**Kick-off: tracked home pet camera robot**

Owners who leave a pet alone want to find it, watch it and talk to it from their phone. A fixed camera loses the animal behind the sofa. We will make a palm-sized camera that drives about the home on two tracks.

We make small consumer electronics, and mould plastics and assemble boards in house. We cannot mould two colours or materials in one shot. Final assembly is by hand, with screwdrivers and simple fixtures. Plan for 50,000 a year at a factory cost of at most 30 US dollars each.

What it must do:

- Fit within 110 mm wide, 105 mm long and 100 mm high, so that it passes under low furniture, and weigh no more than 300 g.
- Send live 1080p video over 2.4 GHz Wi-Fi, light a dark room, and carry speech both ways.
- Look in every direction around it, and from 5 degrees below level to 40 above.
- Drive at 0.1 m/s or more, turn on the spot on hard floor and short-pile carpet, and cross rug edges and floor strips 4 mm high.
- Drive and stream for 1.5 hours at a mean 3 W from a built-in 3.7 V supply.
- Charge from 5 V through a USB-C socket, and go on showing video meanwhile.
- Stop within 1 s when the phone link drops.
- Take a microSD card (15 x 11 x 1 mm) that the owner can change without tools.
- Work in rooms up to 35 °C, among pet hair.
- Survive being picked up by whatever part comes to hand.
- Meet IEC 62368-1.

**Design reasoning**

**Turning on the spot sets the drives**

At the 300 g limit the robot weighs 2.9 N. Driving straight takes little of that; turning is the hard case, because the tracks scrub sideways. With 60 mm between axles, 63 mm between track centres and a friction of 1, each track must pull 2.9 x 60 / (4 x 63) = 0.7 N. At the belt's pitch radius of 12.4 mm that is 8.7 mN m. For carpet I allow three times as much, 26 mN m.

A 12 mm brushed N20 gear motor at 100:1 gives 25 mN m running, 80 mN m stalled and 120 rpm. That makes 12.6 rad/s x 12.4 mm = 0.156 m/s. Carpet takes slightly more than its running torque, with the stall torque as reserve for short bursts. A lower gear would help there, but I keep the speed and will test the carpet.

Looking all round could have its own turning neck. That means a fourth geared drive, another bearing and leads that twist endlessly. The tracks already turn the robot, so the cost aim decides: the head is fixed and only the face tilts.

**Fitting motors and cell between the tracks**

Two motors end to end on one axle need about 51 mm with their tags. The body has 33 mm between its cheeks, and widening it by 18 mm takes the 96 mm robot to 114 mm, over the limit. So one motor drives the left track from the rear axle, and the other drives the right track from the front axle. Each opposite wheel is an idler on a 3 mm steel pin.

For 1.5 hours at 3 W I need 4.5 Wh. A 1.5 Ah cell holds 5.55 Wh, which leaves a fifth for losses. It measures 82 x 25 x 7 mm. The same volume kept between the cheeks, behind the swinging chin, would be some 13 mm thick, and only 12.6 mm lie under the deck's floor. I lay it across the robot instead, through both track loops. The belts' lugs run at heights of 3.8 and 24.2 mm, and the closed bay takes 5 to 18.1 mm.

The bay also helps on floor strips. A strip can lift the lower run by 1.2 mm before its lugs slide on the bay's underside, and the cleats are then still 0.8 mm lower than the pods' skirts. The shrouds' ends start 12.5 mm up, so a strip meets rubber first.

**A belt without a tensioner**

The track is natural rubber, moulded 194 mm long at its pitch line and stretched to 198 mm on the wheels. Its 24 x 1.4 mm web at 2% and about 5.5 MPa pulls 3.7 N a run. One run goes slack at 7.4 N of drive, and a stalled motor gives 80 / 12.4 = 6.4 N. Fixed centres therefore suffice for a new belt. But rubber relaxes, and 1 mm of moulding error takes a quarter of the stretch: the motors' current limit must come down. A guide ring on each wheel runs between two rows of lugs.

Sprocket and idler share one drum shape in acetal, which runs on steel and in greased plastic without bushes. The motor shaft ends 5 mm short of the track's middle, so an outboard journal runs in a sleeve of the side panel. That panel also holds the idler pin's outer end and takes the belt's pull between the two.

**Keeping the head low**

The face is part of a ball of 36.5 mm radius that tilts inside an 80 mm head. At its lower stop the chin hangs 34.5 mm below the axis. Over a body closed at 29.7 mm, the top would stand at 29.7 + 34.5 + 40 = 104 mm. I open the deck and let the chin swing down between the cheeks, with a wall between chin and cell. The axis drops to 48.5 mm and the top to 88.5 mm.

The face tilts from 10 degrees down to 45 up. The mouth in front of it reaches from 12 degrees below level to 74 above, so the ball must cover 57 degrees below the line of sight and 84 above. It covers 59 and 88, and no gap opens at either end.

A brushed motor here would need a position sensor. A 5 V stepper with a 64:1 gearbox counts its steps from a moulded stop, and its gears hold the angle unpowered. Even with 30 g of face standing 30 mm out, it needs 9 mN m against 20 rated. It drives the cradle directly. The other side turns on a hollow pivot with a 5.6 mm bore, which carries the 2 mm harness and the speaker's two leads. A slot lets them be laid in with their plugs on, and a fork on the head's floor grips the harness beyond a slack loop.

**Boards and heat**

The base board holds charging, power and motor control. The camera board holds sensor, processor, radio and card socket. A small lamp board plugs into its front and carries lamps, light sensor, indicators and microphone. About 1.3 W in the camera board goes into a 20 mm square finned sink, and slots in the back of the head let air through; how warm it runs is to be tested. The charger, at 0.5 A, is paused whenever the base board gets too warm.

**Moulding in one colour at a time**

At 50,000 a year the shells pay for moulds. ABS at about 1.6 mm suits snap hooks, thread-forming screws and a polished dome. Each colour is its own piece: black dome, grey lower head, white pods, grey nose rib. The dome's opening is an upright slot that its core can form. The bevelled mouth faces forward, so it is a separate bezel glued in behind. The soft card cover is TPE, and the lamp lenses and sensor cap are polycarbonate. The rubber tracks are pressed on a mandrel inside a ring that draws back, so that the lugs can be stretched off. Foam seals are die cut.

**Building and opening it**

The tub takes idler pins, motors and cell; the deck drops over the loose plugs, then come base board and head shell. The finished face goes in from above with its stepper, and the dome snaps over it. Wheels, tracks, shrouds and side panels come last. There are 32 screws. With the dome prised off, four screws free the face and its drive. A side panel and two screws free a shroud. The cell is reached only with the nose rib, both shrouds, both tracks and the tub off, and its plug only with the dome off.

**Check against the brief**

- Size: met, 96 x 93.4 x 88.5 mm against 110 x 105 x 100.
- Mass: 270 g estimated; to be tested by weighing.
- One-shot moulding, hand assembly: met, with one material a piece; the pins need a press fixture.
- Volume: moulding and assembly hours for 50,000 a year are still to be summed.
- Cost: not costed; parts and labour must be added up against 30 dollars. Steering with the tracks, fixed belt centres and drives without encoders serve it.
- Video, lamps, speech, Wi-Fi: all fitted; to be tested. The camera board's pin layouts must be checked against data sheets before ordering.
- View: met, all round by turning, 10 degrees down to 45 up against 5 and 40. At 5 degrees down the bezel's edge is 4.6 mm below the lens axis and should clear the picture, to be tested; fully down it is 1.3 mm below and hides the picture's foot.
- Speed: met, 0.156 m/s, or 0.14 at the 3.3 V cut-off, against 0.1.
- Turning: met on hard floor, 8.7 mN m against 25. Carpet to be tested, as it takes the whole running torque.
- 4 mm strips: the belly clears them at 5 mm, but the skirts hang down to 2 mm. To be tested, since nothing backs the belt between bay and wheels; if the skirts catch, the bay needs runners there.
- Running time: 1.85 h before losses; 1.5 h to be tested.
- USB-C charging with video: provided, but the heat pauses make it slow, slower still with the lamps on. The tracks sleep meanwhile.
- Link loss: the controller stops the tracks after 0.5 s; to be tested.
- Card: a fingernail should release it in the brow; to be tested, as the push can turn the face down to its stop.
- 35 °C: to be tested, once the heat of processor and cell is calculated for charging with video.
- Hair: to be tested; only close gaps keep it from the axles. If it winds in, the hubs need seals.
- Lifting: 2.9 N on the dome's four hooks, which I expect to hold over 10 N each; to be tested. Lifting by track, side panel or face isn't shown and needs its own sums.
- IEC 62368-1: to be tested. The closed bay, protected cell and fuses are there for it.

The cradle's driven hub is the piece I watch most, so its wall is 2 mm thick. Its press fit of 0.06 mm on 5 strains the ABS by 1.2%; unless a creep calculation clears that, the fit must be eased.

design.py (build123d, millimetres) builds the pieces and their assembly, and ends with product, the parts list, where each made piece names the folder of its shop programs. Its other words: bodies: what moves as one, the first standing still; joins: how the copies of a body hold; joints: a tree, each at 0 in the pose drawn; holds_by: the pair that keeps a setting, or hand, or load; stops: copies that meet at the end of a range; couples: gears, screws, belts and cables; rolls: how it runs on the floor; cables: drawn only; order: each copy with the way it comes from, and how far; show: about six seconds of the product at work; along: threaded on before the wire is fixed; yearly: how many are made in a year; spec: the ratings, loads, sizes and flows of such a product; turn: leaves its place by turning; drives: what moves each axis; tools: tool points with their payload. Part 1 of 2:

FILE: design.py
"""Tracked home pet camera robot. It faces -y; its left side is +x."""

import functools
import math

from build123d import *


# Mouldings and screws
draft, fine_draft = 1, 0.6
wall = 1.6
seam = 0.1
root_r = 0.5
boss_d, pilot_d, screw_hole_d, screw_well_d = 4.2, 1.6, 2.3, 4.6  # for 2 mm thread-forming screws
screw_floor = 1.4
hook_t, barb, hook_head, hook_play, hook_back = 1.6, 1, 2.8, 0.1, 55  # snap hooks
shut_off_angle = 3.5

# Running gear
axle_y, axle_z = 30, 14
track_x, track_w = 31.4, 24
lug_pitch, wheel_teeth = 6, 13
pitch_r = lug_pitch * wheel_teeth / (2 * math.pi)
track_centres, lug_count = 58, 33  # as moulded, in 70 Shore A: stretched 2% onto the wheels, each run pulls 3.7 N
track_length = 2 * track_centres + lug_pitch * wheel_teeth
drum_r, belt_r = 11.8, 13.2
lug_circle_r, lug_r, lug_rows = 11.5, 1.3, (1.3, 9)
cleat_count, cleat_w, cleat_gap, first_gap = 22, 19, 3, 1.5
drum_w, guide_w, web_t, rim_in_r, spokes, spoke_t = 22, 1.8, 1.8, 8.2, 6, 1.3
hub_d, hub_ends = 6.4, (-12.3, 9)
stub_d, stub_l = 4.6, 5.2  # the sprocket's outer journal
sleeve_l, sleeve_wall, journal_play = 5.2, 1.2, 0.2  # the side panel's bearings for that journal and the idler's pin
pin_d, pin_l, pin_x, knurl_l = 3, 32, 13.8, 4.5

# N20 gear motor
motor_w, motor_h, gearbox_l, motor_l, motor_x = 12, 10, 9, 24, 16.4
bush_d, shaft_d, shaft_flat, shaft_l, terminal_y = 4, 3, 2.5, 10, 4
motor_play, shaft_play = 0.1, 0.05
motor_screws_y, motor_screw_d, motor_screw_l = (-4.5, 4.5), 1.6, 3  # the N20's two M1.6 holes
motor_lug_w, motor_lug_h = 15, 3.2

# Body: the tub and the deck meet at the axles
channel, cheek_x = 16.5, 18.1
cheek_r, skirt_z = 14.3, 2
skirt_r, shroud_ramp = 13, 39  # the skirts' corners stay inside the tracks' curve, so that rubber meets a sill first
belly_z, nose_y, nose_r = 5, 40, 11
band_y, deck_top, groove_z = 35.5, 29.7, 22.9
deck_floor_z = axle_z + motor_h / 2 + 2 * motor_play
chin_gap = (-26, -11)  # the face's chin swings through the deck here
guard_y, guard_notch_x = (-11.15, -9.95), 13.2  # the wall between chin and cell
bay_x, bay_y, bay_top, bay_wall, bay_edge_r = 42.1, 15.5, 16.5, 2.1, 2  # the cell lies across both track loops
lap_t, lap_h = 0.95, 1.4  # the deck laps over this lip of the bay
body_screws = [(x, y) for x in (-11.5, 11.5) for y in (-19.8, 19.8)]
body_post_d, body_post_z = 6.8, 10.6
pin_boss_d, pin_collar_x = 6.4, 18.8
spigot_h, neck_pad_h = 0.6, 0.4  # the deck's posts enter the head's floor
neck_screws = [(x, y) for x in (-13.8, 13.8) for y in (2.5, 19.5)]
shroud_screws = [(y, 20.5) for y in (-10, 10)]
shroud_pegs, shroud_peg_d, slot_play = [(y, 10) for y in (13.5, -13.5)], 2.5, 0.5  # in a hole and a slot
lead_x, lead_window = 13.3, ((6, 15.7), (5.2, 16.2))  # the deck drops over the plugs of cell and motors here
usb_recess = (13, 35)  # width and floor of the room for a plug's grip
rib_w, rib_t, rib_end_y = 7, 1.2, 36
rib_slots_z, rib_slot_size = (8.3, 21.3), (2.6, 1.1)
rib_pegs_z, rib_peg_d = (15.9, 18.7), 1.6
peg_play, pilot_play = 0.2, 0.1  # of a peg, and of a pilot, in a moulded hole
cell_size, cell_y = (82, 25, 7), 2.8  # size 702580 with its protection circuit
pad_size, pad_t, pad_corner_r, pads = (14, 16), 4, 1, [(x, -1.7) for x in (26, -26)]
end_pad_size, end_pad_t = (22, 4.6), 1.5

# Pod. Rows: x, half length at the rim, top, bottom, half length of the flat top
rim_z, heel_y = 12.5, 31
pod_rows = [(16.5, 45.2, 29.3, 2, 29.5), (17.3, 45.6, 30.6, 2, 28.5), (18.7, 46, 32, 2, 27.5), (21, 46.4, 33.4, 2, 26.5),
            (25, 46.6, 34.5, 2, 26), (31.5, 46.7, 34.8, 2, 26), (37, 46.6, 34.3, 2, 26), (41, 46.3, 33, 2, 27),
            (44, 45.5, 31, 2, 28), (46, 44.6, 29.1, 2.1, 28.5), (47.2, 43.5, 27.6, 2.4, 29), (47.7, 42.6, 26.6, 3, 29.5)]
pod_room_rows = [(18.2, 44.6, 29.2, 29.5), (19.4, 44.7, 30.6, 28.5), (21.6, 45, 32, 27), (25.2, 45.1, 32.9, 26.5), (31.5, 45.1, 33.2, 26.5),
                 (36.8, 45.1, 32.7, 26.5), (40.4, 45, 31.6, 27.5), (43, 44.3, 30, 28.5), (45, 43.6, 28.1, 29)]
pod_wall_x, panel_x = 44.4, 45.9
panel_r, panel_web_x, panel_hub_x = 12, 47.3, 48
dish_r, hub_cap_r, dish_depth = 7.4, 5.9, 0.8
arch_w, arch_z, panel_foot_z = 22, (8.8, 17.5), 3.4
panel_hook_root, panel_hook_l, panel_hook_w = (46.2, 14.6, 20.5), 10.5, 4  # two hooks face each other, and catch behind posts on the deck
pry_notch = (8, 4)  # width and top, behind the panel's lower edge

# Head, about its centre
head_z, head_r, head_in_r = 48.5, 40, 38.1
lip_r, lip_h = 39.05, 1.2
saddle_x, saddle_r, head_floor = 26.7, 12, -13
head_floor_y, bridge_y = 25, (23.3, 27.8)
neck_skirt_x, neck_skirt_z = (16.7, 17.9), -16.8
opening_w, opening_end_y, opening_lean, notch_z = 33.2, -22.6, 2.5, 5.5
bezel_in_r, bezel_ends, bezel_bevel = 37.1, (8.5, 54), ((38.2, 20.5), (40, 25.5))
bezel_flange_x, bezel_flange_to, glue_gap = 18.6, 50, 0.05
bezel_pass_r = 36.8  # its lower end comes down past the face
ledge_w, ledge_y, ledge_r = 8, (-9, -4.5), 37  # the dome's ledge under the bezel's upper end
bezel_middle = sum(bezel_ends) / 2
dome_hook_x, dome_hook_y, dome_hook_w, dome_catch_z = 22.5, 23.5, 4.3, -2.8
tab_w, tab_t, tab_end_z, tab_window_w = 6.3, 1.2, -4.4, 3.7  # the dome's tabs, which these four hooks catch
speaker_size, speaker_z, speaker_seat_y = (20, 14, 4.5), -8, 33  # boxed, and sealed to its sound slots
speaker_mouth, speaker_props_x, speaker_prop_t = (16, 10), (-6, 6), 1.2
grille_pitch, grille_w, grille_z = 3.2, 1.6, (-12.5, -3.5)
sound_slots, vent_slots = range(-2, 3), (-6, -5, -4, 4, 5, 6)  # in pitches from the middle
harness_d, clip_gap, clip_at, clip_top = 2, 1.7, (-20.5, 16), -3.5  # a fork on the floor grips the harness

# Tilt axis
tilt_range, overrun = (-10, 45), 2  # fully down, the bezel hides the foot of the camera's view
stepper_d, stepper_l, stepper_x, stepper_offset = 20, 16.5, 17.7, 5.5
ear_y, ear_t = 12.5, 0.8
bracket_w, bracket_foot_t, bracket_screw_y, bracket_socket = 6, 2, 17.2, 0.5
bracket_x = stepper_x + ear_t + bracket_w / 2
stepper_shaft_d, stepper_flats, stepper_shaft_l = 5, 3, 8
pivot_d, pivot_bore_d, pivot_end_x, trunnion_d = 9.6, 5.6, 24.8, 9
pivot_slot_w = 2.2  # the leads are laid into the bore from behind
shoulder_d, shoulder_x = 11, 16.1
pivot_bore_r = pivot_d / 2 + 0.12
cap_x, cap_w, cap_screw_y = -18.9, 4.4, 9
finger_l, finger_w, finger_x, stop_top = 10.4, 5.5, (-24.6, -21.6), -6
finger_aim = math.degrees(math.atan2(finger_w / 2, finger_l))  # rearward, so that its corner lies on the parting

# Face, about the head's centre: x to the left, y up, z along the line of sight
face_r, face_in_r, face_edge = 36.5, 35, 25
brow_z, chin_z = 1, 18.8  # where the face ends above and below
lens_bezel_d, lens_bezel_bore_d, window_d, window_t, window_z, bezel_back_z = 11.5, 7.8, 9, 0.5, 35.2, 33.3
lamp_d, lamps = 7, [(x, 13.3) for x in (-9.5, 9.5)]
sensor_d, sensor_at = 9, (0, 13.6)
pipe_d, pipes = 3, [(x, 6.3) for x in (-10.3, 10.3)]
mic_at, mic_d, mic_h, mic_hole_d = (-9.7, 0.9), 4, 1.3, 1.2
gasket_d, gasket_bore_d = 4.6, 2.6
gasket_t, gasket_gap = 1, 0.7  # every gasket, free and squeezed
flange_t, foot_gap = 1, 0.65  # the lamp board presses lamps, sensor cap and light pipes into the face through its gasket
flat_from, reflector_bore_d, reflector_flare = 2.5, 4.8, 4  # each has a flat, which a rib of the face turns to its seat
lamp_gasket_y, lamp_gasket_outline = 10.8, [(4.6, 7.2), (7.4, 3.6), (13.6, 3.6), (13.6, 16.2), (11.3, 18)]
sensor_hole_d, pipe_pocket_d = 5.6, 2.5
foam_d, foam_bore_d, foam_t = 13.5, 7.2, 1.5
card_cover_size, card_cover_z = (19.4, 8.8), 17
card_x, card_z, card_top, card_slot_size = 0.6, 16.6, 29.5, (1.5, 11.6)
scoop_l, scoop_r, scoop_floor, scoop_z = 13, 4, 29.3, 17.2  # the oval that bares the card's edge
card_seat_w = 10
key_x, key_z, key_w, key_slot_size = -7.3, 17.9, 2.4, (5.6, 0.8)
key_t, pip_y, pip_z = 0.9, 27.2, (18.7, 19.7)  # the pip ends 0.25 over the reset switch
lamp_screws, lamp_rest, lamp_rest_d = [(x, -5) for x in (-11, 11)], (0, -12.6), 1.8
cradle_screws = [(x, y) for x in (-11.5, 11.5) for y in (-12, 21.5)]
holder_screws = [(x, 0) for x in (-8, 8)]
cradle_x, cradle_z, cradle_y, cradle_window = 15.3, (12.6, 14.1), (-14.7, 24.2), (-9, 18.3)
lens_thread, lens_head_d, lens_z = 8, 9.5, (21, 28.5, 32.3, 34.3)  # M8 x 0.5 board lens
antenna_l, antenna_z, antenna_t = 20, (1.2, 7.2), 0.2  # inside the brow, 10 clear of all metal

# Boards. Parts that are pieces of their own: x, y, turn on their board
base_board_z, base_board_t = 23.4, 1.6
base_board_x, base_board_y, waist_x, waist_y = 15.8, (-12, 33.7), 10.9, (-0.3, 24.8)
base_screws, base_rests = [(12, -5.5), (-12.3, 28.5)], [(-12.5, -8), (13.3, 27.3)]  # no screw stands over a motor
usb_at, switch_at, switch_travel = (0, 31.7, 180), (10.3, 31.5, 180), 1.5
cell_socket_at, stepper_socket_at, head_socket_at = (6.8, 7.4, 90), (7, 19.4, 90), (-7, 19.4, -90)
motor_sockets_at = [(7, 1.4, 90), (-7, 8, -90)]
board_t, camera_board_z, lamp_board_t, lamp_board_z = 1, 17.5, 1.6, 24.4
camera_board_outline = [(15.2, -15.5), (15.2, 23), (8.8, 28.5)]
lamp_board_outline, lamp_board_hole_d = [(6, -14.5), (6, -7.8), (14, -7.8), (14, 18.3)], 10.6
processor_at, stack_at = (0, 14.5, 0), (0, -10.4, 90)
stack_pitch, stack_rows, stack_pin_w, stack_socket_h, stack_header_h = 1.27, 5, 0.4, 4.3, 1.4  # the lamp board plugs into the camera board
card_offset, card_latched = 0.4, 9.7  # the DM3AT holds its card off its own centre
card_socket_at, radio_at, coax_socket_at = (card_x + card_offset, card_top - card_latched, 180), (0, -8.8, 180), (12, -6.5, 180)
camera_socket_at, speaker_socket_at = (-10.7, 6.8, 90), (-10.7, -6, 90)
imager_size, radio_size, card_size = (6.4, 4.4, 0.7), (12, 12, 1.6), (11, 15, 1)
processor_w, processor_h = 10, 0.9
sink_at, sink_w, sink_h, sink_base_t, sink_fins, sink_fin_t, sink_bar_w = (3, 6), 20, 10, 1.4, 6, 1.2, 2.2
heat_pad_size = (20, 7, 2.5)  # soft: a bar of the cradle squeezes it to 2
usb_size, lever_z = (8.94, 3.26), 0.75
sh_mated, xh_mated, sh_row, xh_row, xh_pitch = 6.3, 9.8, 0.45, -0.5, 2.5

camera_face_z, lamp_face_z = camera_board_z + board_t, lamp_board_z + lamp_board_t
mic_seat_z = lamp_face_z + mic_h + gasket_gap
sink_z = cradle_z[1] + sink_base_t
floor_z, foot_z = belly_z + wall, deck_top - head_z
floor_top = head_floor + wall
pad_z = (floor_z + cell_size[2] + bay_top - pad_t) / 2  # squeezed alike by cell and deck
end_pad_x = (cell_size[0] / 2 + bay_x - end_pad_t) / 2


# Helpers

def lean(length, angle=draft):
    return abs(length) * math.tan(math.radians(angle))


def polar(r, angle):
    return r * math.cos(math.radians(angle)), r * math.sin(math.radians(angle))


def rod(d, start, way, length, angle=0):
    """A round pin of diameter d at start. It narrows on its way by the angle, or widens if that is negative."""
    plane, end_r = Plane(origin=start, z_dir=way), d / 2 - lean(length, angle)
    return Solid.make_cone(d / 2, end_r, length, plane) if angle else Solid.make_cylinder(d / 2, length, plane)


def pilot(start, way, depth):
    """A cored hole for a thread-forming screw."""
    return rod(pilot_d + 0.04, start, way, depth, fine_draft)


def block(x, y, z, angle=0):
    """A block between the limits x and y at z[0], whose sides lean in toward z[1]."""
    (x0, x1), (y0, y1), high = sorted(x), sorted(y), abs(z[1] - z[0])
    wide, deep, inset = x1 - x0, y1 - y0, lean(high, angle)
    plane = Plane((x0, y1, z[0]), (1, 0, 0), (0, -1, 0)) if z[1] > z[0] else Plane((x0, y0, z[0]), (1, 0, 0), (0, 1, 0))
    return Solid.make_wedge(wide, high, deep, inset, inset, wide - inset, deep - inset, plane)


def pocket(cutter, way):
    """The cutter with the edges of its far end rounded."""
    return cutter.fillet(root_r, cutter.faces().sort_by(Axis((0, 0, 0), way))[-1].edges())


def ball(r, centre=(0, 0, 0)):
    return Solid.make_sphere(r, Plane(centre, (0, 0, -1), (1, 0, 0)))


def side_view(*corners):
    """A face in the plane x = 0 through corners (y, z), or (y, z, radius) where it is rounded."""
    face = Face(Wire.make_polygon([(0, c[0], c[1]) for c in corners]))
    for y, z, radius in (c for c in corners if len(c) > 2):
        face = face.fillet_2d(radius, [face.vertices().sort_by_distance((0, y, z))[0]])
    return face


def across(face, x0, x1):
    return Solid.extrude(face.translate((x0, 0, 0)), (x1 - x0, 0, 0))


def between_cheeks(face, half, z0, z1):
    """The side view drawn out to x = +-half at z0, with draft toward z1."""
    return across(face, -half - 1, half + 1) & block((-half, half), (-70, 70), (z0, z1), fine_draft)


def both_ends(*corners):
    """The corners, and their mirror images back along the other side."""
    return [*corners, *((-c[0], *c[1:]) for c in corners[::-1])]


def stadium(r):
    """The outline at the distance r from the line between the axles."""
    with BuildSketch(Plane.YZ) as outline:
        with Locations((0, axle_z)):
            SlotCenterToCenter(2 * axle_y, 2 * r)
    return outline.sketch.face()


def skirt_view(ramp):
    """Side view of the skirts up to the axles: round about each axle, then rising at ramp from the upright."""
    foot, corner = axle_z - skirt_r, axle_y + lean(skirt_r, 45 - ramp / 2)
    return side_view(*both_ends((corner, foot, skirt_r), (corner + lean(skirt_r + 1, ramp), axle_z + 1)))


def half_turn(*solids):
    """The solids, and their copies on the other side and end of the body."""
    return [*solids, *(s.rotate(Axis.Z, 180) for s in solids)]


def four_corners(solid):
    """The solid, and its mirror images across both upright middle planes."""
    return half_turn(solid, solid.mirror(Plane.YZ))


def catch_y(length):
    """Where the face stands that a hook of that length catches."""
    return lean(length, fine_draft) + hook_play


def snap_hook(length, width, angle):
    """A hook along z that catches at length. Its barb points to +y, with a lead-in of 30 degrees and a sloping back that lets go when it is prised."""
    y, top = lean(length, fine_draft), length + hook_head
    crest = length + lean(barb, 90 - hook_back)
    outline = side_view((-hook_t, 0), (0, 0), (y, length), (y + barb, crest), (y + barb - lean(top - crest, 30), top), (lean(top, fine_draft) - hook_t, top))
    return across(outline, -width, width) & block((-width / 2, width / 2), (-9, 9), (0, top), angle)


UP, DOWN, LEFT, RIGHT, BACK, FRONT = (0, 0, 1), (0, 0, -1), (1, 0, 0), (-1, 0, 0), (0, 1, 0), (0, -1, 0)


# Body

def upper_nose(inset):
    """Side view of the upper half of nose and tail."""
    y, r = nose_y - inset, nose_r - inset
    return side_view(*both_ends((y, axle_z - 1), (y, axle_z + r, r)))


def lower_nose(inset):
    """Side view of the lower half of nose and tail, with the belly."""
    y, z = nose_y - inset, belly_z + inset
    return side_view(*both_ends((y, z, axle_z - z), (y, axle_z + 1)))


def pin_boss(play=0):
    return rod(pin_boss_d + play, (pin_x - 1.2 - play, -axle_y, axle_z), LEFT, pin_collar_x - pin_x + 1.2 + 2 * play)


def pedestal_core(grow=0):
    """Hollows the pedestal under an idler pin from below."""
    return block((pin_x - grow, channel - 0.1 + grow), (-axle_y - 1.9 - grow, -axle_y + 1.9 + grow), (belly_z - 1, axle_z - 3 + grow), draft)


def motor_lug(play=0):
    """The cheek rises past the axle here, to take the motor's screws."""
    half = motor_lug_w / 2 + play
    return block((motor_x - 1, cheek_x + 1), (axle_y - half, axle_y + half), (axle_z, axle_z + motor_lug_h + play), shut_off_angle)


def motor_seat():
    """The motor's room, with a flat seat for its face, and the slot that its bush drops into."""
    half, low, r = motor_w / 2 + motor_play, axle_z - motor_h / 2 - motor_play, bush_d / 2 + motor_play / 2
    return [block((motor_x - motor_l, motor_x), (axle_y - half, axle_y + half), (low, deck_floor_z)), rod(2 * r, (motor_x - 1, axle_y, axle_z), LEFT, 4),
            block((motor_x - 1, cheek_x + 1), (axle_y - r, axle_y + r), (axle_z, deck_floor_z), -shut_off_angle)]


def motor_screw_holes():
    return [hole for y in motor_screws_y for hole in (rod(motor_screw_d + 0.2, (cheek_x + 1, axle_y + y, axle_z), RIGHT, 3), rod(3.9, (cheek_x + 0.3, axle_y + y, axle_z), RIGHT, 1.2, 45))]


def bay_room(z, grow=0):
    """The cell's bay, from the axles' level to z."""
    return block((-bay_x - grow, bay_x + grow), (-bay_y - grow, bay_y + grow), (axle_z, z), fine_draft)


def make_tub():
    """Lower half of the body, with the cell's bay and the seats of motors and idler pins."""
    with BuildPart() as tub:
        add(between_cheeks(skirt_view(math.degrees(math.acos(skirt_r / cheek_r))), cheek_x, axle_z, skirt_z))
        add(block((-channel - 0.12, channel + 0.12), (-50, 50), (0, axle_z), fine_draft), mode=Mode.SUBTRACT)
        add(across(lower_nose(0), -channel - 0.8, channel + 0.8))
        # The tracks' lugs slide under the bay's round edges when a sill lifts them
        bay = bay_room(belly_z, bay_wall)
        add(bay.fillet(bay_edge_r, bay.edges().filter_by(Axis.X).group_by(Axis.Z)[0]))
        split(bisect_by=Plane.XY.offset(axle_z), keep=Keep.BOTTOM)
        add(between_cheeks(lower_nose(wall), motor_x, axle_z, 0), mode=Mode.SUBTRACT)
        add(bay_room(floor_z), mode=Mode.SUBTRACT)
        # The bay's lip, the guard in front of the cell, and pegs for the shrouds
        add(bay_room(axle_z + lap_h, lap_t) - block((-bay_x, bay_x), (-bay_y, bay_y), (axle_z, bay_top)) - block((-motor_x - 0.4, motor_x + 0.4), (-20, 20), (0, 20)))
        add(block((-bay_x - 0.5, bay_x + 0.5), guard_y, (axle_z, floor_z - 0.5), -fine_draft))
        for y, z in shroud_pegs:
            add(half_turn(rod(shroud_peg_d, (bay_x + 1, y, z), LEFT, panel_x - bay_x - 1.6), rod(shroud_peg_d, (panel_x - 0.6, y, z), LEFT, 0.4, 45)))
        # Ribs that cradle each motor, and the lug that it is screwed to
        inside = across(lower_nose(wall / 2), -channel, channel)
        for x in (motor_x - gearbox_l / 2, motor_x - motor_l + 5):
            add(half_turn(block((x - 0.6, x + 0.6), (axle_y - 7.4, nose_y), (floor_z - 0.5, axle_z - 2), fine_draft) & inside))
        add(half_turn(motor_lug() & block((0, cheek_x), (0, 50), (axle_z, deck_top), fine_draft) & block((motor_x, 50), (0, 50), (0, deck_top))))
        add(half_turn(*motor_seat(), *motor_screw_holes()), mode=Mode.SUBTRACT)
        # Bosses for the idler pins, each on a pedestal
        foot = pin_boss_d / 2 + 0.2
        add(half_turn(pin_boss(), block((pin_x - 1.4, channel + 0.5), (-axle_y - foot, -axle_y + foot), (floor_z - 0.5, axle_z), fine_draft)))
        add(half_turn(rod(pin_d - 0.05, (pin_x, -axle_y, axle_z), LEFT, 6), rod(pin_d + 0.6, (pin_collar_x, -axle_y, axle_z), RIGHT, 0.4, 45)), mode=Mode.SUBTRACT)
        add(half_turn(pedestal_core()), mode=Mode.SUBTRACT)
        # Screw posts, with a socket for the deck's bosses
        for x, y in body_screws:
            add(rod(body_post_d, (x, y, floor_z - 0.5), UP, body_post_z + 1.5 - floor_z, draft))
            add([rod(screw_well_d, (x, y, belly_z), UP, body_post_z - screw_floor - belly_z, draft), rod(screw_hole_d, (x, y, belly_z), UP, 8),
                 rod(boss_d + 0.2, (x, y, body_post_z), UP, 1.5, -5)], mode=Mode.SUBTRACT)
    return tub.part


def deck_well():
    """Side view of the deck's open top, down to its floor and through the gap for the chin."""
    low, top = band_y - wall, deck_floor_z + wall
    high = low + lean(deck_top - top, fine_draft)
    return side_view((-high, deck_top), (-low, top), (chin_gap[0], top), (chin_gap[0] + 0.4, axle_z), (guard_y[0], axle_z),
                     (chin_gap[1], top), (low, top), (high, deck_top))


def port_cutters():
    """Holes in the tail for the USB-C socket and the switch lever, and a recess for the plug's grip."""
    top = base_board_z + base_board_t
    with BuildPart() as ports:
        with BuildSketch(Plane.XZ.offset(-band_y - 1)):
            with Locations((usb_at[0], top + usb_size[1] / 2)):
                SlotOverall(9.4, 3.7)
            with Locations((switch_at[0], top + lever_z)):
                Rectangle(3.6, 1.5)
        extrude(amount=wall + 1.2)
        add(block((usb_at[0] - usb_recess[0] / 2, usb_at[0] + usb_recess[0] / 2), (usb_recess[1], band_y + 1), (groove_z + 0.4, deck_top - 0.3)))
    return ports.solids()


def make_deck():
    """Upper half of the body. Its floor carries the base board and the head."""
    top = deck_floor_z + wall
    with BuildPart() as deck:
        add(between_cheeks(stadium(cheek_r), cheek_x, axle_z, deck_top))
        add(block((-channel - 0.15, channel + 0.15), (-50, 50), (deck_top + 1.5, axle_z), fine_draft), mode=Mode.SUBTRACT)
        add(across(upper_nose(0), -channel - 0.8, channel + 0.8))
        # The upright bands at nose and tail, with a shadow line at foot and top
        edge = band_y - lean(deck_top - groove_z)
        bands = side_view(*both_ends((band_y, groove_z - 2), (band_y, groove_z), (edge, deck_top - 0.6), (edge - 0.7, deck_top - 0.6), (edge - 0.7, deck_top - seam)))
        add(across(bands, -channel, channel) & block((-channel + 0.1, channel - 0.1), (-50, 50), (groove_z - 2, deck_top), fine_draft))
        add(across(bands, -channel - 0.8, channel + 0.8) & across(stadium(cheek_r - 0.3), -cheek_x, cheek_x))
        add(bay_room(bay_top + wall, bay_wall) - block((-channel - 0.8, channel + 0.8), (-20, 20), (0, 20)))
        split(bisect_by=Plane.XY.offset(axle_z))
        # Hollowed from above and from below
        well = between_cheeks(deck_well(), motor_x + 0.15, deck_top, axle_z)
        add(well, mode=Mode.SUBTRACT)
        under = side_view(*both_ends((nose_y, axle_z), (nose_y, groove_z), (band_y - 0.1, groove_z), (band_y - 0.2, deck_floor_z)))
        add(between_cheeks(under, motor_x, axle_z, deck_top) & across(upper_nose(wall), -channel, channel), mode=Mode.SUBTRACT)
        add([bay_room(bay_top), bay_room(axle_z + lap_h + seam, lap_t + seam)], mode=Mode.SUBTRACT)
        # The guard's upper half, with a notch for the right motor's leads
        guard = block((-channel - 1, channel + 1), guard_y, (axle_z, deck_floor_z + 0.5), -fine_draft)
        add(guard - well - block((guard_notch_x, cheek_x + 1), (-bay_y, 0), (axle_z, bay_top), draft))
        add(half_turn(block((-channel, channel), (band_y - 0.6, band_y + 1), (groove_z, groove_z + 0.7))), mode=Mode.SUBTRACT)
        add(half_turn(pin_boss(0.3), motor_lug(0.15)), mode=Mode.SUBTRACT)
        # Bosses for the tub's screws, tied to the cheeks
        for x, y in body_screws:
            end = deck_floor_z + 0.5 if y > 0 else axle_z + 3.5
            add([rod(boss_d, (x, y, body_post_z), UP, end - body_post_z, -draft if y > 0 else 0),
                 block((x, math.copysign(channel + 0.5, x)), (y - 1.2, y + 1.2), (axle_z + 0.5, end - 0.3))])
            add(pilot((x, y, body_post_z), UP, 5.8), mode=Mode.SUBTRACT)
        # Posts for the head
        for x, y in neck_screws:
            high = head_z + head_floor + spigot_h - top
            add([rod(boss_d + 0.3, (x, y, top), UP, high, fine_draft),
                 block((x, math.copysign(channel + 0.6, x)), (y - 0.6, y + 0.6), (top, axle_z + cheek_r - 1), fine_draft)])
            add(pilot((x, y, top + high), DOWN, 7.5), mode=Mode.SUBTRACT)
        # Posts for the base board; their holes are blind
        for x, y in base_screws:
            add([rod(boss_d, (x, y, top), UP, base_board_z - top), rod(boss_d, (x, y, deck_floor_z), DOWN, wall)])
            add(pilot((x, y, base_board_z), DOWN, 5), mode=Mode.SUBTRACT)
        add([rod(2, (x, y, top), UP, base_board_z - top) for x, y in base_rests])
        window = block(*lead_window, (deck_floor_z - 1, top + 1))
        add([window, window.mirror(Plane.YZ)], mode=Mode.SUBTRACT)
        # Lugs for the shrouds' screws, and posts for the side panels' hooks
        for y, z in shroud_screws:
            end = pod_wall_x - lean(z - axle_z, fine_draft)
            add(half_turn(rod(boss_d, (end, y, z), RIGHT, 7), block((end - 7.1, end - 0.1), (y - boss_d / 2 - 0.1, y + boss_d / 2 + 0.1), (bay_top + 1, z), draft)))
            add(half_turn(pilot((end, y, z), RIGHT, 5.8)), mode=Mode.SUBTRACT)
        x, y, z = panel_hook_root
        x, y = x - panel_hook_l, y - catch_y(panel_hook_l)
        add(four_corners(block((x, x + 2.2), (y - 2.6, y), (bay_top + 1, z + panel_hook_w / 2), fine_draft)))
        add([rod(rib_peg_d + peg_play, (0, -nose_y - 1, z), BACK, 4.6) for z in rib_pegs_z] + port_cutters(), mode=Mode.SUBTRACT)
    return deck.part


def nose_solid(inset):
    """Nose and belly as one, twice as wide as the rib."""
    y, low, r = nose_y - inset, belly_z + inset, nose_r - inset
    return across(side_view((-y, low, axle_z - low), (0, low), (0, axle_z + r), (-y, axle_z + r, r - 0.01)), -rib_w, rib_w)


def make_nose_rib():
    """Pegs place it; adhesive tape holds its upper half to the deck, and peels off when the body is opened."""
    with BuildPart() as rib:
        with BuildSketch(Plane.XZ.offset(band_y)):
            with Locations((0, axle_z)):
                Rectangle(rib_w + 0.1, 30)
        extrude(amount=nose_y, taper=draft)
        add(nose_solid(-rib_t), mode=Mode.INTERSECT)
        add([nose_solid(0), block((-rib_w, rib_w), (-rib_end_y, 0), (0, deck_top))], mode=Mode.SUBTRACT)
        with BuildSketch(Plane.XZ):
            with Locations([(0, z) for z in rib_slots_z]):
                SlotOverall(*rib_slot_size, rotation=90)
        extrude(amount=nose_y + 2, mode=Mode.SUBTRACT)
        for z in rib_pegs_z:
            skin = nose_y - nose_r + math.sqrt(nose_r ** 2 - (z - axle_z) ** 2)
            add(rod(rib_peg_d, (0, -skin - 0.6, z), BACK, 2.4))
    return rib.part


# Pod, as it sits on the left

def pod_section(x, reach, top, bottom, flat):
    """The pod's outline across x. Above and below the rim it leans in, for draft."""
    full, edges = 0.55, []
    for side in (1, -1):
        for z, end in ((top, flat), (bottom, heel_y)):
            rise = full * (z - rim_z)
            edges.append(Edge.make_bezier((x, side * reach, rim_z), (x, side * (reach - lean(rise, 1.5)), rim_z + rise),
                                          (x, side * (end + full * (reach - end)), z), (x, side * end, z)))
    return Wire(edges + [Edge.make_line((x, flat, top), (x, -flat, top)), Edge.make_line((x, heel_y, bottom), (x, -heel_y, bottom))])


def pod_room_section(x, reach, top, flat):
    full, edges = 0.52, []
    for side in (1, -1):
        foot = (x, side * (reach + lean(axle_z)), 0)
        rise = full * (top - axle_z)
        edges += [Edge.make_line(foot, (x, side * reach, axle_z)),
                  Edge.make_bezier((x, side * reach, axle_z), (x, side * (reach - lean(rise)), axle_z + rise), (x, side * (flat + full * (reach - flat)), top), (x, side * flat, top))]
    return Wire(edges + [Edge.make_line((x, flat, top), (x, -flat, top)), Edge.make_line(foot, (x, -foot[1], 0))])


def inside_pod_wall(top):
    """All that lies inboard of the pod's outer wall, up to top."""
    half = pod_wall_x + lean(axle_z + 1, fine_draft)
    return block((-half, half), (-70, 70), (-1, top), fine_draft)


@functools.cache
def pod_room():
    return Solid.make_loft([pod_room_section(*row) for row in pod_room_rows]) & inside_pod_wall(head_z)


def beside_panel_hook():
    """The room between the rear hook's barb and the panel, down to the floor. It sinks into the panel's back, for draft."""
    x, y, z = panel_hook_root
    return block((x - panel_hook_l - 1, x), (y - 2.5, y + hook_t / 2), (0, z + panel_hook_w / 2 - lean(panel_hook_l + 1, fine_draft)), fine_draft)


def make_pod_shroud():
    with BuildPart() as shroud:
        add(Solid.make_loft([pod_section(*row) for row in pod_rows]))
        add(inside_pod_wall(rim_z), mode=Mode.SUBTRACT)
        add(pod_room(), mode=Mode.SUBTRACT)
        reach, r = axle_y + cheek_r + seam, cheek_r + seam
        add(across(side_view(*both_ends((reach, 0), (reach, axle_z + r, r))), 0, cheek_x + 1), mode=Mode.SUBTRACT)
        add(block((track_x, 50), (-50, 50), (0, rim_z)) - across(skirt_view(shroud_ramp), 0, 51), mode=Mode.SUBTRACT)
        # Seat of the side panel. A hole and a slot take its sleeves, another pair the tub's pegs
        add([across(stadium(panel_r), panel_x, 50), block((panel_x, 50), (-50, 50), (0, panel_foot_z))], mode=Mode.SUBTRACT)
        with BuildSketch(Plane.YZ.offset(panel_x)):
            with Locations((axle_y, axle_z)):
                Circle((stub_d + 2 * sleeve_wall + pilot_play) / 2)
            with Locations((-axle_y, axle_z)):
                SlotCenterToCenter(slot_play, pin_d + 2 * sleeve_wall + pilot_play)
            with Locations(shroud_pegs[0]):
                Circle((shroud_peg_d + pilot_play) / 2)
            with Locations(shroud_pegs[1]):
                SlotCenterToCenter(slot_play, shroud_peg_d + pilot_play)
            with Locations([(side * (panel_hook_root[1] + (hook_t - barb) / 2), panel_hook_root[2]) for side in (1, -1)]):
                Rectangle(hook_t + barb + 0.8, panel_hook_w + 0.6)
            with Locations(shroud_screws):
                Circle(screw_hole_d / 2)
        extrude(amount=-2, mode=Mode.SUBTRACT)
        add([rod(4.1, (panel_x, y, z), RIGHT, 1, 45) for y, z in shroud_screws], mode=Mode.SUBTRACT)
        add(block((pod_wall_x - 1, panel_x + 1), (-pry_notch[0] / 2, pry_notch[0] / 2), (1, pry_notch[1]), 5), mode=Mode.SUBTRACT)
    return shroud.part


def make_side_panel():
    """Its two greased sleeves are the outer bearings of sprocket and idler, and it takes the track's pull between them."""
    hubs = [(y, axle_z) for y in (-axle_y, axle_y)]
    with BuildPart() as panel:
        add(across(stadium(panel_r - seam), panel_x, panel_web_x))
        for y, z in hubs:
            add(rod(2 * (panel_r - seam), (panel_web_x, y, z), LEFT, panel_hub_x - panel_web_x, 25))
            add(rod(2 * dish_r, (panel_hub_x, y, z), RIGHT, dish_depth, 35), mode=Mode.SUBTRACT)
            add(rod(2 * hub_cap_r + 0.6, (panel_hub_x - dish_depth, y, z), LEFT, dish_depth - 0.3, 30))
        with BuildSketch(Plane.YZ.offset(panel_web_x)):
            with BuildLine():
                ThreePointArc((-arch_w / 2, arch_z[0]), (0, arch_z[1]), (arch_w / 2, arch_z[0]))
                Line((arch_w / 2, arch_z[0]), (-arch_w / 2, arch_z[0]))
            make_face()
        extrude(amount=panel_hub_x - panel_web_x, taper=30)
        add(block((panel_web_x - 0.22, 50), (-arch_w / 2, arch_w / 2), (0, arch_z[0] - 0.6)), mode=Mode.SUBTRACT)
        for (y, z), d in zip(hubs, (pin_d, stub_d)):
            mouth = (panel_x - sleeve_l, y, z)
            sleeve = rod(d + 2 * sleeve_wall, (panel_x, y, z), RIGHT, sleeve_l, fine_draft)
            add(sleeve.chamfer(0.25, None, sleeve.edges().sort_by(Axis.X)[:1]))
            add([rod(d + journal_play, mouth, LEFT, sleeve_l, fine_draft), rod(d + journal_play + 0.6, mouth, LEFT, 0.6, 30)], mode=Mode.SUBTRACT)
        add([beside_panel_hook(), beside_panel_hook().mirror(Plane.XZ)], mode=Mode.SUBTRACT)
        hook = snap_hook(panel_hook_l, panel_hook_w, fine_draft).moved(Location(Plane(panel_hook_root, DOWN, RIGHT)))
        add([hook, hook.mirror(Plane.XZ)])
    return panel.part


def on_track(s, r):
    """The place at the length s along the pitch line, forward from the top of the rear wheel, at the radius r; its y points outward."""
    half, run = track_length / 2, track_centres
    along = s % half
    place = Pos(run / 2 - min(along, run), 0) * Rot(0, 0, math.degrees(max(along - run, 0) / pitch_r)) * Pos(0, r)
    return Rot(0, 0, 180 * (s // half)) * place


def make_track():
    with BuildPart() as track:
        with BuildSketch():
            SlotCenterToCenter(track_centres, 2 * axle_z)
            with Locations([on_track(first_gap + k * track_length / cleat_count, axle_z) for k in range(cleat_count)]):
                Trapezoid(cleat_gap + 1.2, 3, 72, rotation=180, mode=Mode.SUBTRACT)
            SlotCenterToCenter(track_centres, 2 * drum_r + 0.4, mode=Mode.SUBTRACT)
        extrude(amount=cleat_w / 2, both=True)
        with BuildSketch():
            SlotCenterToCenter(track_centres, 2 * belt_r)
            SlotCenterToCenter(track_centres, 2 * drum_r, mode=Mode.SUBTRACT)
        extrude(amount=track_w / 2, both=True)
        # Two rows of lugs, with the wheels' guide ring between them
        for z in (lug_rows[0], -lug_rows[1]):
            with BuildSketch(Plane.XY.offset(z)):
                with Locations([on_track(k * track_length / lug_count, lug_circle_r) for k in range(lug_count)]):
                    Circle(lug_r)
            extrude(amount=lug_rows[1] - lug_rows[0])
    return track.part


@functools.cache
def toothed_wheel():
    """The drum with its two rows of lug grooves, guide ring, web, spokes and hub; -z is inboard."""
    with BuildPart() as wheel:
        add(rod(2 * drum_r, (0, 0, 0), UP, drum_w / 2, 0.7))
        for k in range(wheel_teeth):
            add(rod(2 * lug_r + 0.3, (*polar(lug_circle_r, 90 + 360 * k / wheel_teeth), guide_w / 2), UP, drum_w / 2, -draft), mode=Mode.SUBTRACT)
        add(pocket(rod(2 * rim_in_r, (0, 0, web_t / 2), UP, drum_w / 2, -fine_draft), DOWN), mode=Mode.SUBTRACT)
        spoke = block((0, rim_in_r + 0.6), (-spoke_t / 2, spoke_t / 2), (0, drum_w / 2 - 3), fine_draft)
        add([spoke.rotate(Axis.Z, 360 * k / spokes) for k in range(spokes)])
        mirror(about=Plane.XY)
        add([rod(hub_d, (0, 0, 0), DOWN, -hub_ends[0], fine_draft), rod(hub_d, (0, 0, 0), UP, hub_ends[1], fine_draft)])
    return wheel.part


def flatted(d, flats, z0, z1, both=False):
    """A shaft along z with one flat on +y, or with two."""
    low = -flats / 2 if both else -d / 2
    return rod(d, (0, 0, z0), UP, z1 - z0) & block((-d, d), (low if both else -d, low + flats), (z0, z1))


def make_sprocket():
    """It slides onto the N20's 3 mm shaft, whose flat turns it. Its journal runs in the side panel's sleeve, which keeps it on."""
    shaft_end = motor_x + shaft_l - track_x
    with BuildPart() as sprocket:
        add(toothed_wheel())
        stub = rod(stub_d, (0, 0, hub_ends[1]), UP, stub_l, fine_draft)
        add(stub.chamfer(0.4, None, stub.edges().sort_by(Axis.Z)[-1:]))
        add([flatted(shaft_d + shaft_play, shaft_flat + shaft_play, hub_ends[0], shaft_end), rod(shaft_d + 0.8, (0, 0, hub_ends[0]), UP, 0.9, 45)], mode=Mode.SUBTRACT)
        add(rod(2.6, (0, 0, hub_ends[1] + stub_l), DOWN, hub_ends[1] + stub_l - shaft_end - wall, fine_draft), mode=Mode.SUBTRACT)
    return sprocket.part


def make_idler():
    with BuildPart() as idler:
        add(toothed_wheel())
        add([rod(pin_d + 0.2, (0, 0, 0), way, abs(z), -fine_draft) for z, way in zip(hub_ends, (DOWN, UP))], mode=Mode.SUBTRACT)
        add([rod(pin_d + 1.2, (0, 0, z), way, 0.5, 45) for z, way in zip(hub_ends, (UP, DOWN))], mode=Mode.SUBTRACT)
    return idler.part


# Head

def dome_opening(inset=0):
    """The face's opening in the dome: a slot that narrows toward the crown."""
    with BuildPart() as opening:
        with BuildSketch():
            with Locations((0, opening_end_y - 15)):
                SlotCenterToCenter(30, opening_w - 2 * inset, rotation=90)
        extrude(amount=head_r + 2, taper=opening_lean)
    return opening.solid()


def shell_notch(inset=0):
    """The round foot of the face's opening, in the grey shell."""
    return rod(2 * math.hypot(opening_w / 2 - inset, notch_z), (0, -head_floor_y - 2, notch_z), FRONT, 20)


def saddles():
    """The room that the pods take out of the head."""
    with BuildPart() as pods:
        with BuildSketch(Plane.XZ):
            with Locations([(side * (saddle_x + saddle_r), head_floor - 15) for side in (1, -1)]):
                RectangleRounded(4 * saddle_r, 30, saddle_r)
        extrude(amount=head_r + 5, both=True)
    return pods.solids()


def tab_window(reach):
    """The window in the dome's left rear tab, drawn outward to reach."""
    return block((dome_hook_x - tab_window_w / 2, dome_hook_x + tab_window_w / 2), (dome_hook_y - 1, reach), (dome_catch_z, 0))


def ledge_plan(play=0):
    return block((-ledge_w / 2 - play, ledge_w / 2 + play), (ledge_y[0] - play, ledge_y[1]), (head_r - 6, head_r + 1))


def make_dome():
    """It snaps onto the head shell with the bezel glued into it, and is prised off at the notch behind."""
    with BuildPart() as dome:
        with BuildSketch(Plane.XZ):
            Circle(head_r)
            Circle(head_in_r, mode=Mode.SUBTRACT)
            Rectangle(head_r + 1, head_r + 1, align=Align.MIN, mode=Mode.INTERSECT)
            Rectangle(lip_r + seam, lip_h + 0.2, align=Align.MIN, mode=Mode.SUBTRACT)
        revolve(axis=Axis.Z)
        add(dome_opening(), mode=Mode.SUBTRACT)
        add((ledge_plan() & ball(head_in_r)) - ball(ledge_r))
        # Tabs, each on a rib from the wall
        y = dome_hook_y + catch_y(dome_catch_z - head_floor)
        rib = block((dome_hook_x - tab_w / 2, head_r), (y, y + tab_t), (tab_end_z, head_r), -fine_draft) & ball(head_in_r + 0.8)
        rib -= block((dome_hook_x + tab_w / 2, head_r), (0, head_r), (tab_end_z - 1, lip_h + 0.4), fine_draft)
        add(four_corners(rib - tab_window(head_r)))
    return dome.part


def under_dome_hook(z):
    """The room under the barb of the left rear hook, from the floor's underside up to z."""
    return block((dome_hook_x - dome_hook_w / 2, dome_hook_x + dome_hook_w / 2), (dome_hook_y - 1, dome_hook_y + barb + 0.9), (head_floor, z), shut_off_angle)


def grille(places):
    """Slots in the back of the head."""
    with BuildPart() as slots:
        with BuildSketch(Plane.XZ.offset(-head_r)):
            with Locations([(k * grille_pitch, sum(grille_z) / 2) for k in places]):
                SlotOverall(grille_z[1] - grille_z[0], grille_w, rotation=90)
        extrude(amount=11, taper=draft)
    return slots.solids()


def speaker_seat():
    """A flat seat for the speaker's gasket; the sound slots run through it as ducts."""
    half, top = speaker_size[0] / 2 + 0.3, speaker_z + speaker_size[1] / 2
    return block((-half, half), (speaker_seat_y - lean(speaker_z - foot_z, fine_draft), head_r + 1), (foot_z, top), fine_draft) & ball(head_in_r + 0.8)


def gate_relief():
    """A notch in the seam at the back, which clears the dome's gate and takes a blade."""
    return block((-3.2, 3.2), (lip_r + seam, head_r + 1), (0.1, -0.7), 5)


def stop_y(angle):
    """Where the leading corner of the stop finger stands when the face is tilted by that angle."""
    swing = math.radians(finger_aim - angle)
    return finger_l * math.sin(swing) + math.copysign(finger_w / 2, swing) * math.cos(swing)


def make_head_shell():
    """Grey lower half of the head, cut like a saddle over the pods."""
    with BuildPart() as shell:
        with BuildSketch(Plane.XZ):
            Circle(head_r)
            Circle(head_in_r, mode=Mode.SUBTRACT)
            Rectangle(head_r + 1, -foot_z, align=(Align.MIN, Align.MAX), mode=Mode.INTERSECT)
            with Locations((head_in_r, 0)):
                Rectangle(lip_r - head_in_r, lip_h, align=Align.MIN)
        revolve(axis=Axis.Z)
        add([shell_notch(), block((-bezel_flange_x - 0.4, bezel_flange_x + 0.4), (-head_r, 0), (0, 3)), *saddles()], mode=Mode.SUBTRACT)
        # Floors over the pods, a bridge between them, and tabs for the neck's screws
        with BuildSketch(Plane.XY.offset(head_floor)) as floor:
            Rectangle(2 * head_r, 2 * head_floor_y)
            Rectangle(2 * channel, 2 * head_floor_y, mode=Mode.SUBTRACT)
            with Locations((0, sum(bridge_y) / 2)):
                Rectangle(2 * channel + 4, bridge_y[1] - bridge_y[0])
            with Locations([(x + math.copysign(2, x), y) for x, y in neck_screws]):
                SlotCenterToCenter(4, 6.6)
        add(extrude(amount=wall, mode=Mode.PRIVATE) & ball(head_in_r + 0.8))
        for x, y in neck_screws:
            add(rod(boss_d + 2, (x, y, floor_top), UP, neck_pad_h))
            add([rod(screw_hole_d, (x, y, head_floor), UP, 3), rod(boss_d + 0.5, (x, y, head_floor), UP, spigot_h, 10)], mode=Mode.SUBTRACT)
        # Skirts shut the neck against hair and the eye
        skirt = block(neck_skirt_x, (-head_floor_y, bridge_y[1]), (head_floor, neck_skirt_z), fine_draft)
        skirt += block(neck_skirt_x, (-head_r, 0.5 - head_floor_y), (foot_z, head_floor + 0.5), fine_draft) - saddles()
        skirt &= ball(head_in_r + 0.8)
        add([skirt, skirt.mirror(Plane.YZ)])
        # Hooks for the dome, each over a notch in the floor
        add(four_corners(under_dome_hook(floor_top + 1)), mode=Mode.SUBTRACT)
        add(four_corners(snap_hook(dome_catch_z - head_floor, dome_hook_w, shut_off_angle).translate((dome_hook_x, dome_hook_y, head_floor))))
        # Posts for the stepper's bracket, and a rib between them
        top = stepper_offset - bracket_foot_t / 2 + bracket_socket
        add(block((bracket_x - 0.65, bracket_x + 0.65), (-bracket_screw_y, bracket_screw_y), (floor_top, stepper_offset - stepper_d / 2 - wall - 1), fine_draft))
        for y in (-bracket_screw_y, bracket_screw_y):
            add(rod(boss_d + 0.4, (bracket_x, y, floor_top), UP, top - floor_top, fine_draft))
            add(pilot((bracket_x, y, top), DOWN, 10), mode=Mode.SUBTRACT)
        # The pivot's saddle, and the two braced ribs that stop the tilt
        add(block((cap_x - 0.3, cap_x + cap_w / 2 + 0.1), (-cap_screw_y, cap_screw_y), (floor_top, 0), fine_draft))
        for y in (-cap_screw_y, cap_screw_y):
            add(rod(cap_w + 0.1, (cap_x, y, floor_top), UP, -floor_top, fine_draft))
            add(pilot((cap_x, y, 0), DOWN, 10), mode=Mode.SUBTRACT)
        add(rod(2 * pivot_bore_r, (-channel + 1, 0, 0), RIGHT, 6), mode=Mode.SUBTRACT)
        for y in (stop_y(tilt_range[0] - overrun), stop_y(tilt_range[1] + overrun)):
            add([block((-pivot_end_x - 0.4, x), (y, y + math.copysign(deep, y)), (floor_top, stop_top), fine_draft) for x, deep in ((cap_x - 1.2, wall), (wall - pivot_end_x - 0.4, 6))])
        # The speaker stands on two ledges between two fences, and two props wedge it against its seat
        (wide, high, _), t, back = speaker_size, speaker_prop_t, bridge_y[1]
        fence = block((wide / 2 + seam, wide / 2 + seam + t), (back + 1.5, head_r), (foot_z, speaker_z - 2), fine_draft) & ball(head_in_r + 0.8)
        prop = side_view((back - 3.6, floor_top), (back, floor_top), (back - 0.1, speaker_z + 4.5), (back - 1.2, speaker_z + 7), (back - 3.2, speaker_z + 7))
        add([speaker_seat(), fence, fence.mirror(Plane.YZ)])
        for x in speaker_props_x:
            add(block((x - t / 2, x + t / 2), (back + 1.5, speaker_seat_y + 1), (foot_z, speaker_z - high / 2), fine_draft) & ball(head_in_r + 0.8))
            add(across(prop, x - t, x + t) & block((x - wall / 2, x + wall / 2), (0, head_r), (floor_top, 0), fine_draft))
        add(grille([*sound_slots, *vent_slots]), mode=Mode.SUBTRACT)
        # The harness's fork
        x, y = clip_at
        add([block((x - wall / 2, x + wall / 2), (y + side * clip_gap / 2, y + side * (clip_gap / 2 + wall)), (floor_top, clip_top), fine_draft) for side in (1, -1)])
        add(gate_relief(), mode=Mode.SUBTRACT)
    return shell.part


def bezel_section():
    """The bezel's section on its left side, with the land and bevel of its mouth; drawn wider than it ends up."""
    (land_r, inner), (outer_r, outer), wide = *bezel_bevel, 45
    with BuildSketch() as section:
        with BuildLine():
            Polyline(polar(bezel_in_r, inner - 90), polar(land_r, inner - 90), polar(outer_r, outer - 90))
            CenterArc((0, 0), outer_r, outer - 90, wide - outer)
            Line(polar(outer_r, wide - 90), polar(bezel_in_r, wide - 90))
            CenterArc((0, 0), bezel_in_r, inner - 90, wide - inner)
        make_face()
    return section.face()


def bezel_relief(grow=0):
    """The way of the face behind the bezel's lower end, as the dome comes down."""
    return rod(2 * (bezel_pass_r + grow), (0, 0, 0), DOWN, head_r)


def make_face_bezel():
    """The ring round the face. Its -y points through the middle of its arc."""
    with BuildPart() as outline:
        add([dome_opening(seam), shell_notch(seam) & block((-20, 20), (-50, 0), (-20, 0))])
        # Side flanges, which are glued behind the dome
        with BuildSketch():
            Circle(head_in_r - glue_gap)
            with Locations((0, -20)):
                Rectangle(2 * bezel_flange_x, 30, align=(Align.CENTER, Align.MAX), mode=Mode.INTERSECT)
        revolve(axis=Axis((0, 0, 0), RIGHT), revolution_arc=bezel_flange_to)
        add([bezel_relief(), ledge_plan(peg_play) & ball(head_in_r + glue_gap)], mode=Mode.SUBTRACT)
    arc = bezel_ends[1] - bezel_ends[0]
    start = bezel_section().rotate(Axis.X, arc / 2)
    side = Solid.revolve(start, arc, Axis((0, 0, 0), RIGHT))
    end = Solid.revolve(start, 180, Axis((0, 0, 0), BACK).located(Rot(arc / 2, 0, 0)))
    with BuildPart() as bezel:
        add([side, end, side.rotate(Axis.Y, 180), end.rotate(Axis.Y, 180)])
        add(outline.part.rotate(Axis.X, bezel_middle), mode=Mode.INTERSECT)
    return bezel.part


def make_stepper_bracket():
    """A strap under the stepper, with a boss behind each ear (20BYJ46: holes of 2.3, 25 apart) and two feet."""
    r = stepper_d / 2 + 0.2
    with BuildPart() as bracket:
        with BuildSketch(Plane.YZ):
            Circle(r + wall)
            Rectangle(2 * ear_y, ear_y, align=(Align.CENTER, Align.MAX), mode=Mode.INTERSECT)
            Rectangle(2 * bracket_screw_y + bracket_w, bracket_foot_t)
            with GridLocations(2 * ear_y, 0, 2, 1):
                Circle(boss_d / 2)
                Circle(pilot_d / 2, mode=Mode.SUBTRACT)
            Circle(r, mode=Mode.SUBTRACT)
        extrude(amount=bracket_w / 2, both=True)
        for y in (-bracket_screw_y, bracket_screw_y):
            foot = (0, y, -bracket_foot_t / 2)
            add([rod(screw_hole_d, foot, UP, bracket_foot_t), rod(boss_d + 0.5, foot, UP, bracket_socket, 10)], mode=Mode.SUBTRACT)
    return bracket.part

def make_pivot_cap():
    r = pivot_bore_r
    with BuildPart() as cap:
        with BuildSketch():
            SlotCenterToCenter(2 * cap_screw_y, cap_w, rotation=90)
        extrude(amount=r + wall + 1, taper=draft)
        with BuildSketch(Plane.YZ):
            Circle(r + wall)
            Rectangle(2 * cap_screw_y + cap_w + 2, 2 * screw_floor)
            Circle(r, mode=Mode.SUBTRACT)
        extrude(amount=cap_w, both=True, mode=Mode.INTERSECT)
        add([rod(screw_hole_d, (0, y, 0), UP, 3) for y in (-cap_screw_y, cap_screw_y)], mode=Mode.SUBTRACT)
    return cap.part


# Face

def card_window(grow=0):
    """The card cover's outline, drawn up through the brow."""
    with BuildPart() as window:
        with BuildSketch(Plane.ZX.offset(20)):
            with Locations((card_cover_z, 0)):
                RectangleRounded(card_cover_size[1] + 2 * grow, card_cover_size[0] + 2 * grow, 2.5 + grow)
        extrude(amount=20)
    return window.solid()


def insert_place(at):
    """Of a piece that stands on the lamp board at that place with its y outward."""
    return Pos(*at, lamp_face_z) * Rot(0, 0, -math.degrees(math.atan2(*at)))


def insert_flat(d):
    """Cuts the flat of such a piece, on the side toward the lens."""
    return block((-d, d), (-2 * d, -d / 2 - 0.03), (12, flat_from), fine_draft)


def insert_rib(d):
    """The face's rib beside that flat."""
    half, y = d / 5 + 0.7, -d / 2 - 0.08
    rib = block((-half, half), (y - 1.3, y), (12, flat_from + 0.3), fine_draft)
    return rib.chamfer(0.3, None, rib.edges().group_by(Axis.Z)[0].sort_by(Axis.Y)[-1:])


def make_face_shell():
    inserts = [*((at, lamp_d) for at in lamps), (sensor_at, sensor_d), *((at, pipe_d) for at in pipes)]
    with BuildPart() as face:
        with BuildSketch(Plane.XY):
            Circle(face_r)
            Circle(face_in_r, mode=Mode.SUBTRACT)
            Polygon((0, 0), polar(50, 90 - face_edge), polar(50, 90 + face_edge), align=None, mode=Mode.INTERSECT)
        revolve(axis=Axis.X, revolution_arc=180)
        add([block((-20, 20), (0, 40), (-1, brow_z)), block((-20, 20), (-40, 0), (-1, chin_z))], mode=Mode.SUBTRACT)
        # Holes for lens, lamps, sensor and indicators, each with a lead-in behind
        with BuildSketch(Plane.XY.offset(lamp_face_z)):
            for at, d in (((0, 0), lens_bezel_d), *inserts):
                with Locations(at):
                    Circle(d / 2)
        extrude(amount=12, mode=Mode.SUBTRACT)
        chamfer([edge for edge in face.edges(Select.LAST) if abs((edge @ 0.3).length - face_in_r) < 0.01], 0.25)
        add([(insert_place(at) * insert_rib(d)) & ball(face_in_r + 0.7) for at, d in inserts])
        # Posts for the boards
        add(rod(lamp_rest_d, (*lamp_rest, lamp_face_z), UP, face_r - lamp_face_z, -draft) & ball(face_in_r + 0.7))
        for places, z in ((cradle_screws, camera_face_z), (lamp_screws, lamp_face_z)):
            for x, y in places:
                add(rod(boss_d, (x, y, z), UP, face_r - z, -draft) & ball(face_in_r + 0.7))
                deep = math.sqrt(face_in_r ** 2 - x * x - y * y) - z - 0.6
                add(pilot((x, y, z), UP, min(deep, 10)), mode=Mode.SUBTRACT)
        # The microphone's sound tube reaches back to its gasket
        add(rod(gasket_d + 0.2, (*mic_at, mic_seat_z), UP, face_r - mic_seat_z, -fine_draft) & ball(face_in_r + 0.7))
        add([rod(gasket_bore_d, (*mic_at, mic_seat_z), UP, 6.5, 7), rod(mic_hole_d, (*mic_at, mic_seat_z), UP, 9)], mode=Mode.SUBTRACT)
        add(card_window(), mode=Mode.SUBTRACT)
    return face.part


def cradle_gap():
    """The room between each cheek's two arms; it is wider at the pivot's shoulder."""
    r, reach = trunnion_d / 2, 1.5
    view = side_view((-r, 0), (r, 0), (r + reach * (cradle_window[1] - r), reach * cradle_z[1]), (-r + reach * (cradle_window[0] + r), reach * cradle_z[1]))
    return across(view, -2 * head_r, 2 * head_r) + block((-2 * head_r, wall + 0.5 - cradle_x), (-shoulder_d / 2, shoulder_d / 2), (0, 6), -shut_off_angle)


def pivot_slot():
    return block((-pivot_end_x - 1, wall + 1 - cradle_x), (-pivot_slot_w / 2, pivot_slot_w / 2), (0, -9), -shut_off_angle)


def make_cradle():
    """Carries the face and its boards on the tilt axis."""
    with BuildPart() as cradle:
        with BuildSketch(Plane.YZ):
            with BuildLine():
                CenterArc((0, 0), shoulder_d / 2 + 2, 0, 360)
                Line((cradle_y[0], cradle_z[0]), (cradle_y[1], cradle_z[0]))
            make_hull()
        extrude(amount=cradle_x + 1, both=True)
        add(block((-cradle_x, cradle_x), (-40, 40), (cradle_z[0], -8), fine_draft), mode=Mode.INTERSECT)
        add(block((wall - cradle_x - 0.1, cradle_x - wall + 0.1), (-40, 40), (-8, cradle_z[0]), fine_draft), mode=Mode.SUBTRACT)
        add(block((-cradle_x, cradle_x), cradle_y, cradle_z))
        add(cradle_gap(), mode=Mode.SUBTRACT)
        # This bar lies between the heat sink's middle fins and presses it on
        add(block((sink_at[0] - sink_bar_w / 2, sink_at[0] + sink_bar_w / 2), (cradle_window[0] - 1, cradle_window[1] + 1), cradle_z))
        for x, y in cradle_screws:
            add(rod(boss_d + 0.4, (x, y, cradle_z[1]), UP, camera_board_z - cradle_z[1], draft))
            add(rod(screw_hole_d - 0.1, (x, y, cradle_z[0]), UP, 5, -draft), mode=Mode.SUBTRACT)
        # Driven hub, for the 20BYJ46's shaft: 5 mm with flats 3 apart
        hub_end, shaft_end = stepper_x - 1.6, stepper_x - stepper_shaft_l
        add([rod(trunnion_d, (hub_end, 0, 0), RIGHT, hub_end - shaft_end + 0.4), rod(trunnion_d, (shaft_end - 0.4, 0, 0), RIGHT, 1, 70)])
        add([flatted(stepper_shaft_d - 0.06, stepper_flats - 0.06, 0, hub_end - shaft_end, both=True).moved(Location(Plane((shaft_end, 0, 0), DOWN, LEFT))),
             rod(stepper_shaft_d + 0.8, (hub_end, 0, 0), RIGHT, 0.6, 30)], mode=Mode.SUBTRACT)
        # Hollow pivot between shoulder and collar, with the finger that meets the stops
        add([rod(shoulder_d, (wall - cradle_x, 0, 0), RIGHT, shoulder_x + wall - cradle_x), rod(pivot_d, (-cradle_x, 0, 0), RIGHT, pivot_end_x - cradle_x)])
        finger = block((-head_r, 0), (-finger_l, 0), (-finger_w / 2, finger_w / 2)).rotate(Axis.X, finger_aim) + rod(shoulder_d, (0, 0, 0), RIGHT, head_r)
        add(finger & (block(finger_x, (-20, 20), (0, 8), fine_draft) + block(finger_x, (-20, 20), (0, -8), fine_draft)))
        mouth = (-pivot_end_x, 0, 0)
        add([rod(pivot_bore_d, mouth, LEFT, pivot_end_x - cradle_x + 2 * wall, fine_draft), rod(pivot_bore_d + 1.6, mouth, LEFT, 1, 45), pivot_slot()], mode=Mode.SUBTRACT)
    return cradle.part


def key_recess():
    """Thins the reset key from behind, so that a pen's tip bends it."""
    half = (key_slot_size[0] - key_slot_size[1]) / 2
    recess = block((key_x - key_w / 2 - 0.2, key_x + key_w / 2 + 0.2), (-key_z - half, half - key_z), (26, 34), shut_off_angle)
    return recess.rotate(Axis.X, -90) & ball(face_r - 0.2 - key_t)


def card_scoop():
    """Dips past the latched card's edge, so that a fingernail trips it; thrown out, the card stands 4 over the scoop's floor."""
    with BuildPart() as scoop:
        with BuildSketch(Plane((card_x, scoop_floor + scoop_r, scoop_z))):
            Ellipse(scoop_l / 2, scoop_r)
            Rectangle(scoop_l, scoop_r, align=(Align.CENTER, Align.MIN), mode=Mode.INTERSECT)
        revolve(axis=Axis((card_x, scoop_floor + scoop_r, scoop_z), LEFT))
    return scoop.solid()


def camera_board_way():
    """The room that the camera board sweeps as it goes in."""
    return Solid.extrude(Face(Wire.make_polygon(both_ends(*camera_board_outline))), (0, 0, camera_face_z + seam))


def make_card_cover():
    """Soft insert in the brow, 0.2 a side over its window, with the reset key and the card's slot. It sits on the camera board's edge, which takes a push."""
    with BuildPart() as cover:
        add((card_window(0.2) & ball(face_r - 0.2)) - ball(face_in_r - flange_t))
        add((card_window(0.9) & ball(face_in_r)) - ball(face_in_r - flange_t))
        seat = block((card_x - card_seat_w / 2, card_x + card_seat_w / 2), (-camera_face_z - 1.2, scoop_r + 0.9 - scoop_z), (face_r, camera_board_outline[-1][1]), 3)
        add(seat.rotate(Axis.X, -90) & ball(face_in_r))
        with BuildSketch(Plane.ZX.offset(20)):
            with Locations((card_z, card_x)):
                RectangleRounded(*card_slot_size, 0.5)
            with GridLocations(0, key_w, 1, 2):
                with Locations((key_z, key_x)):
                    SlotOverall(*key_slot_size)
        extrude(amount=20, mode=Mode.SUBTRACT)
        add([card_scoop(), key_recess(), camera_board_way()], mode=Mode.SUBTRACT)
        add(block((key_x - 0.6, key_x + 0.6), (pip_y, 40), pip_z) & ball(face_r - key_t))
    return cover.part
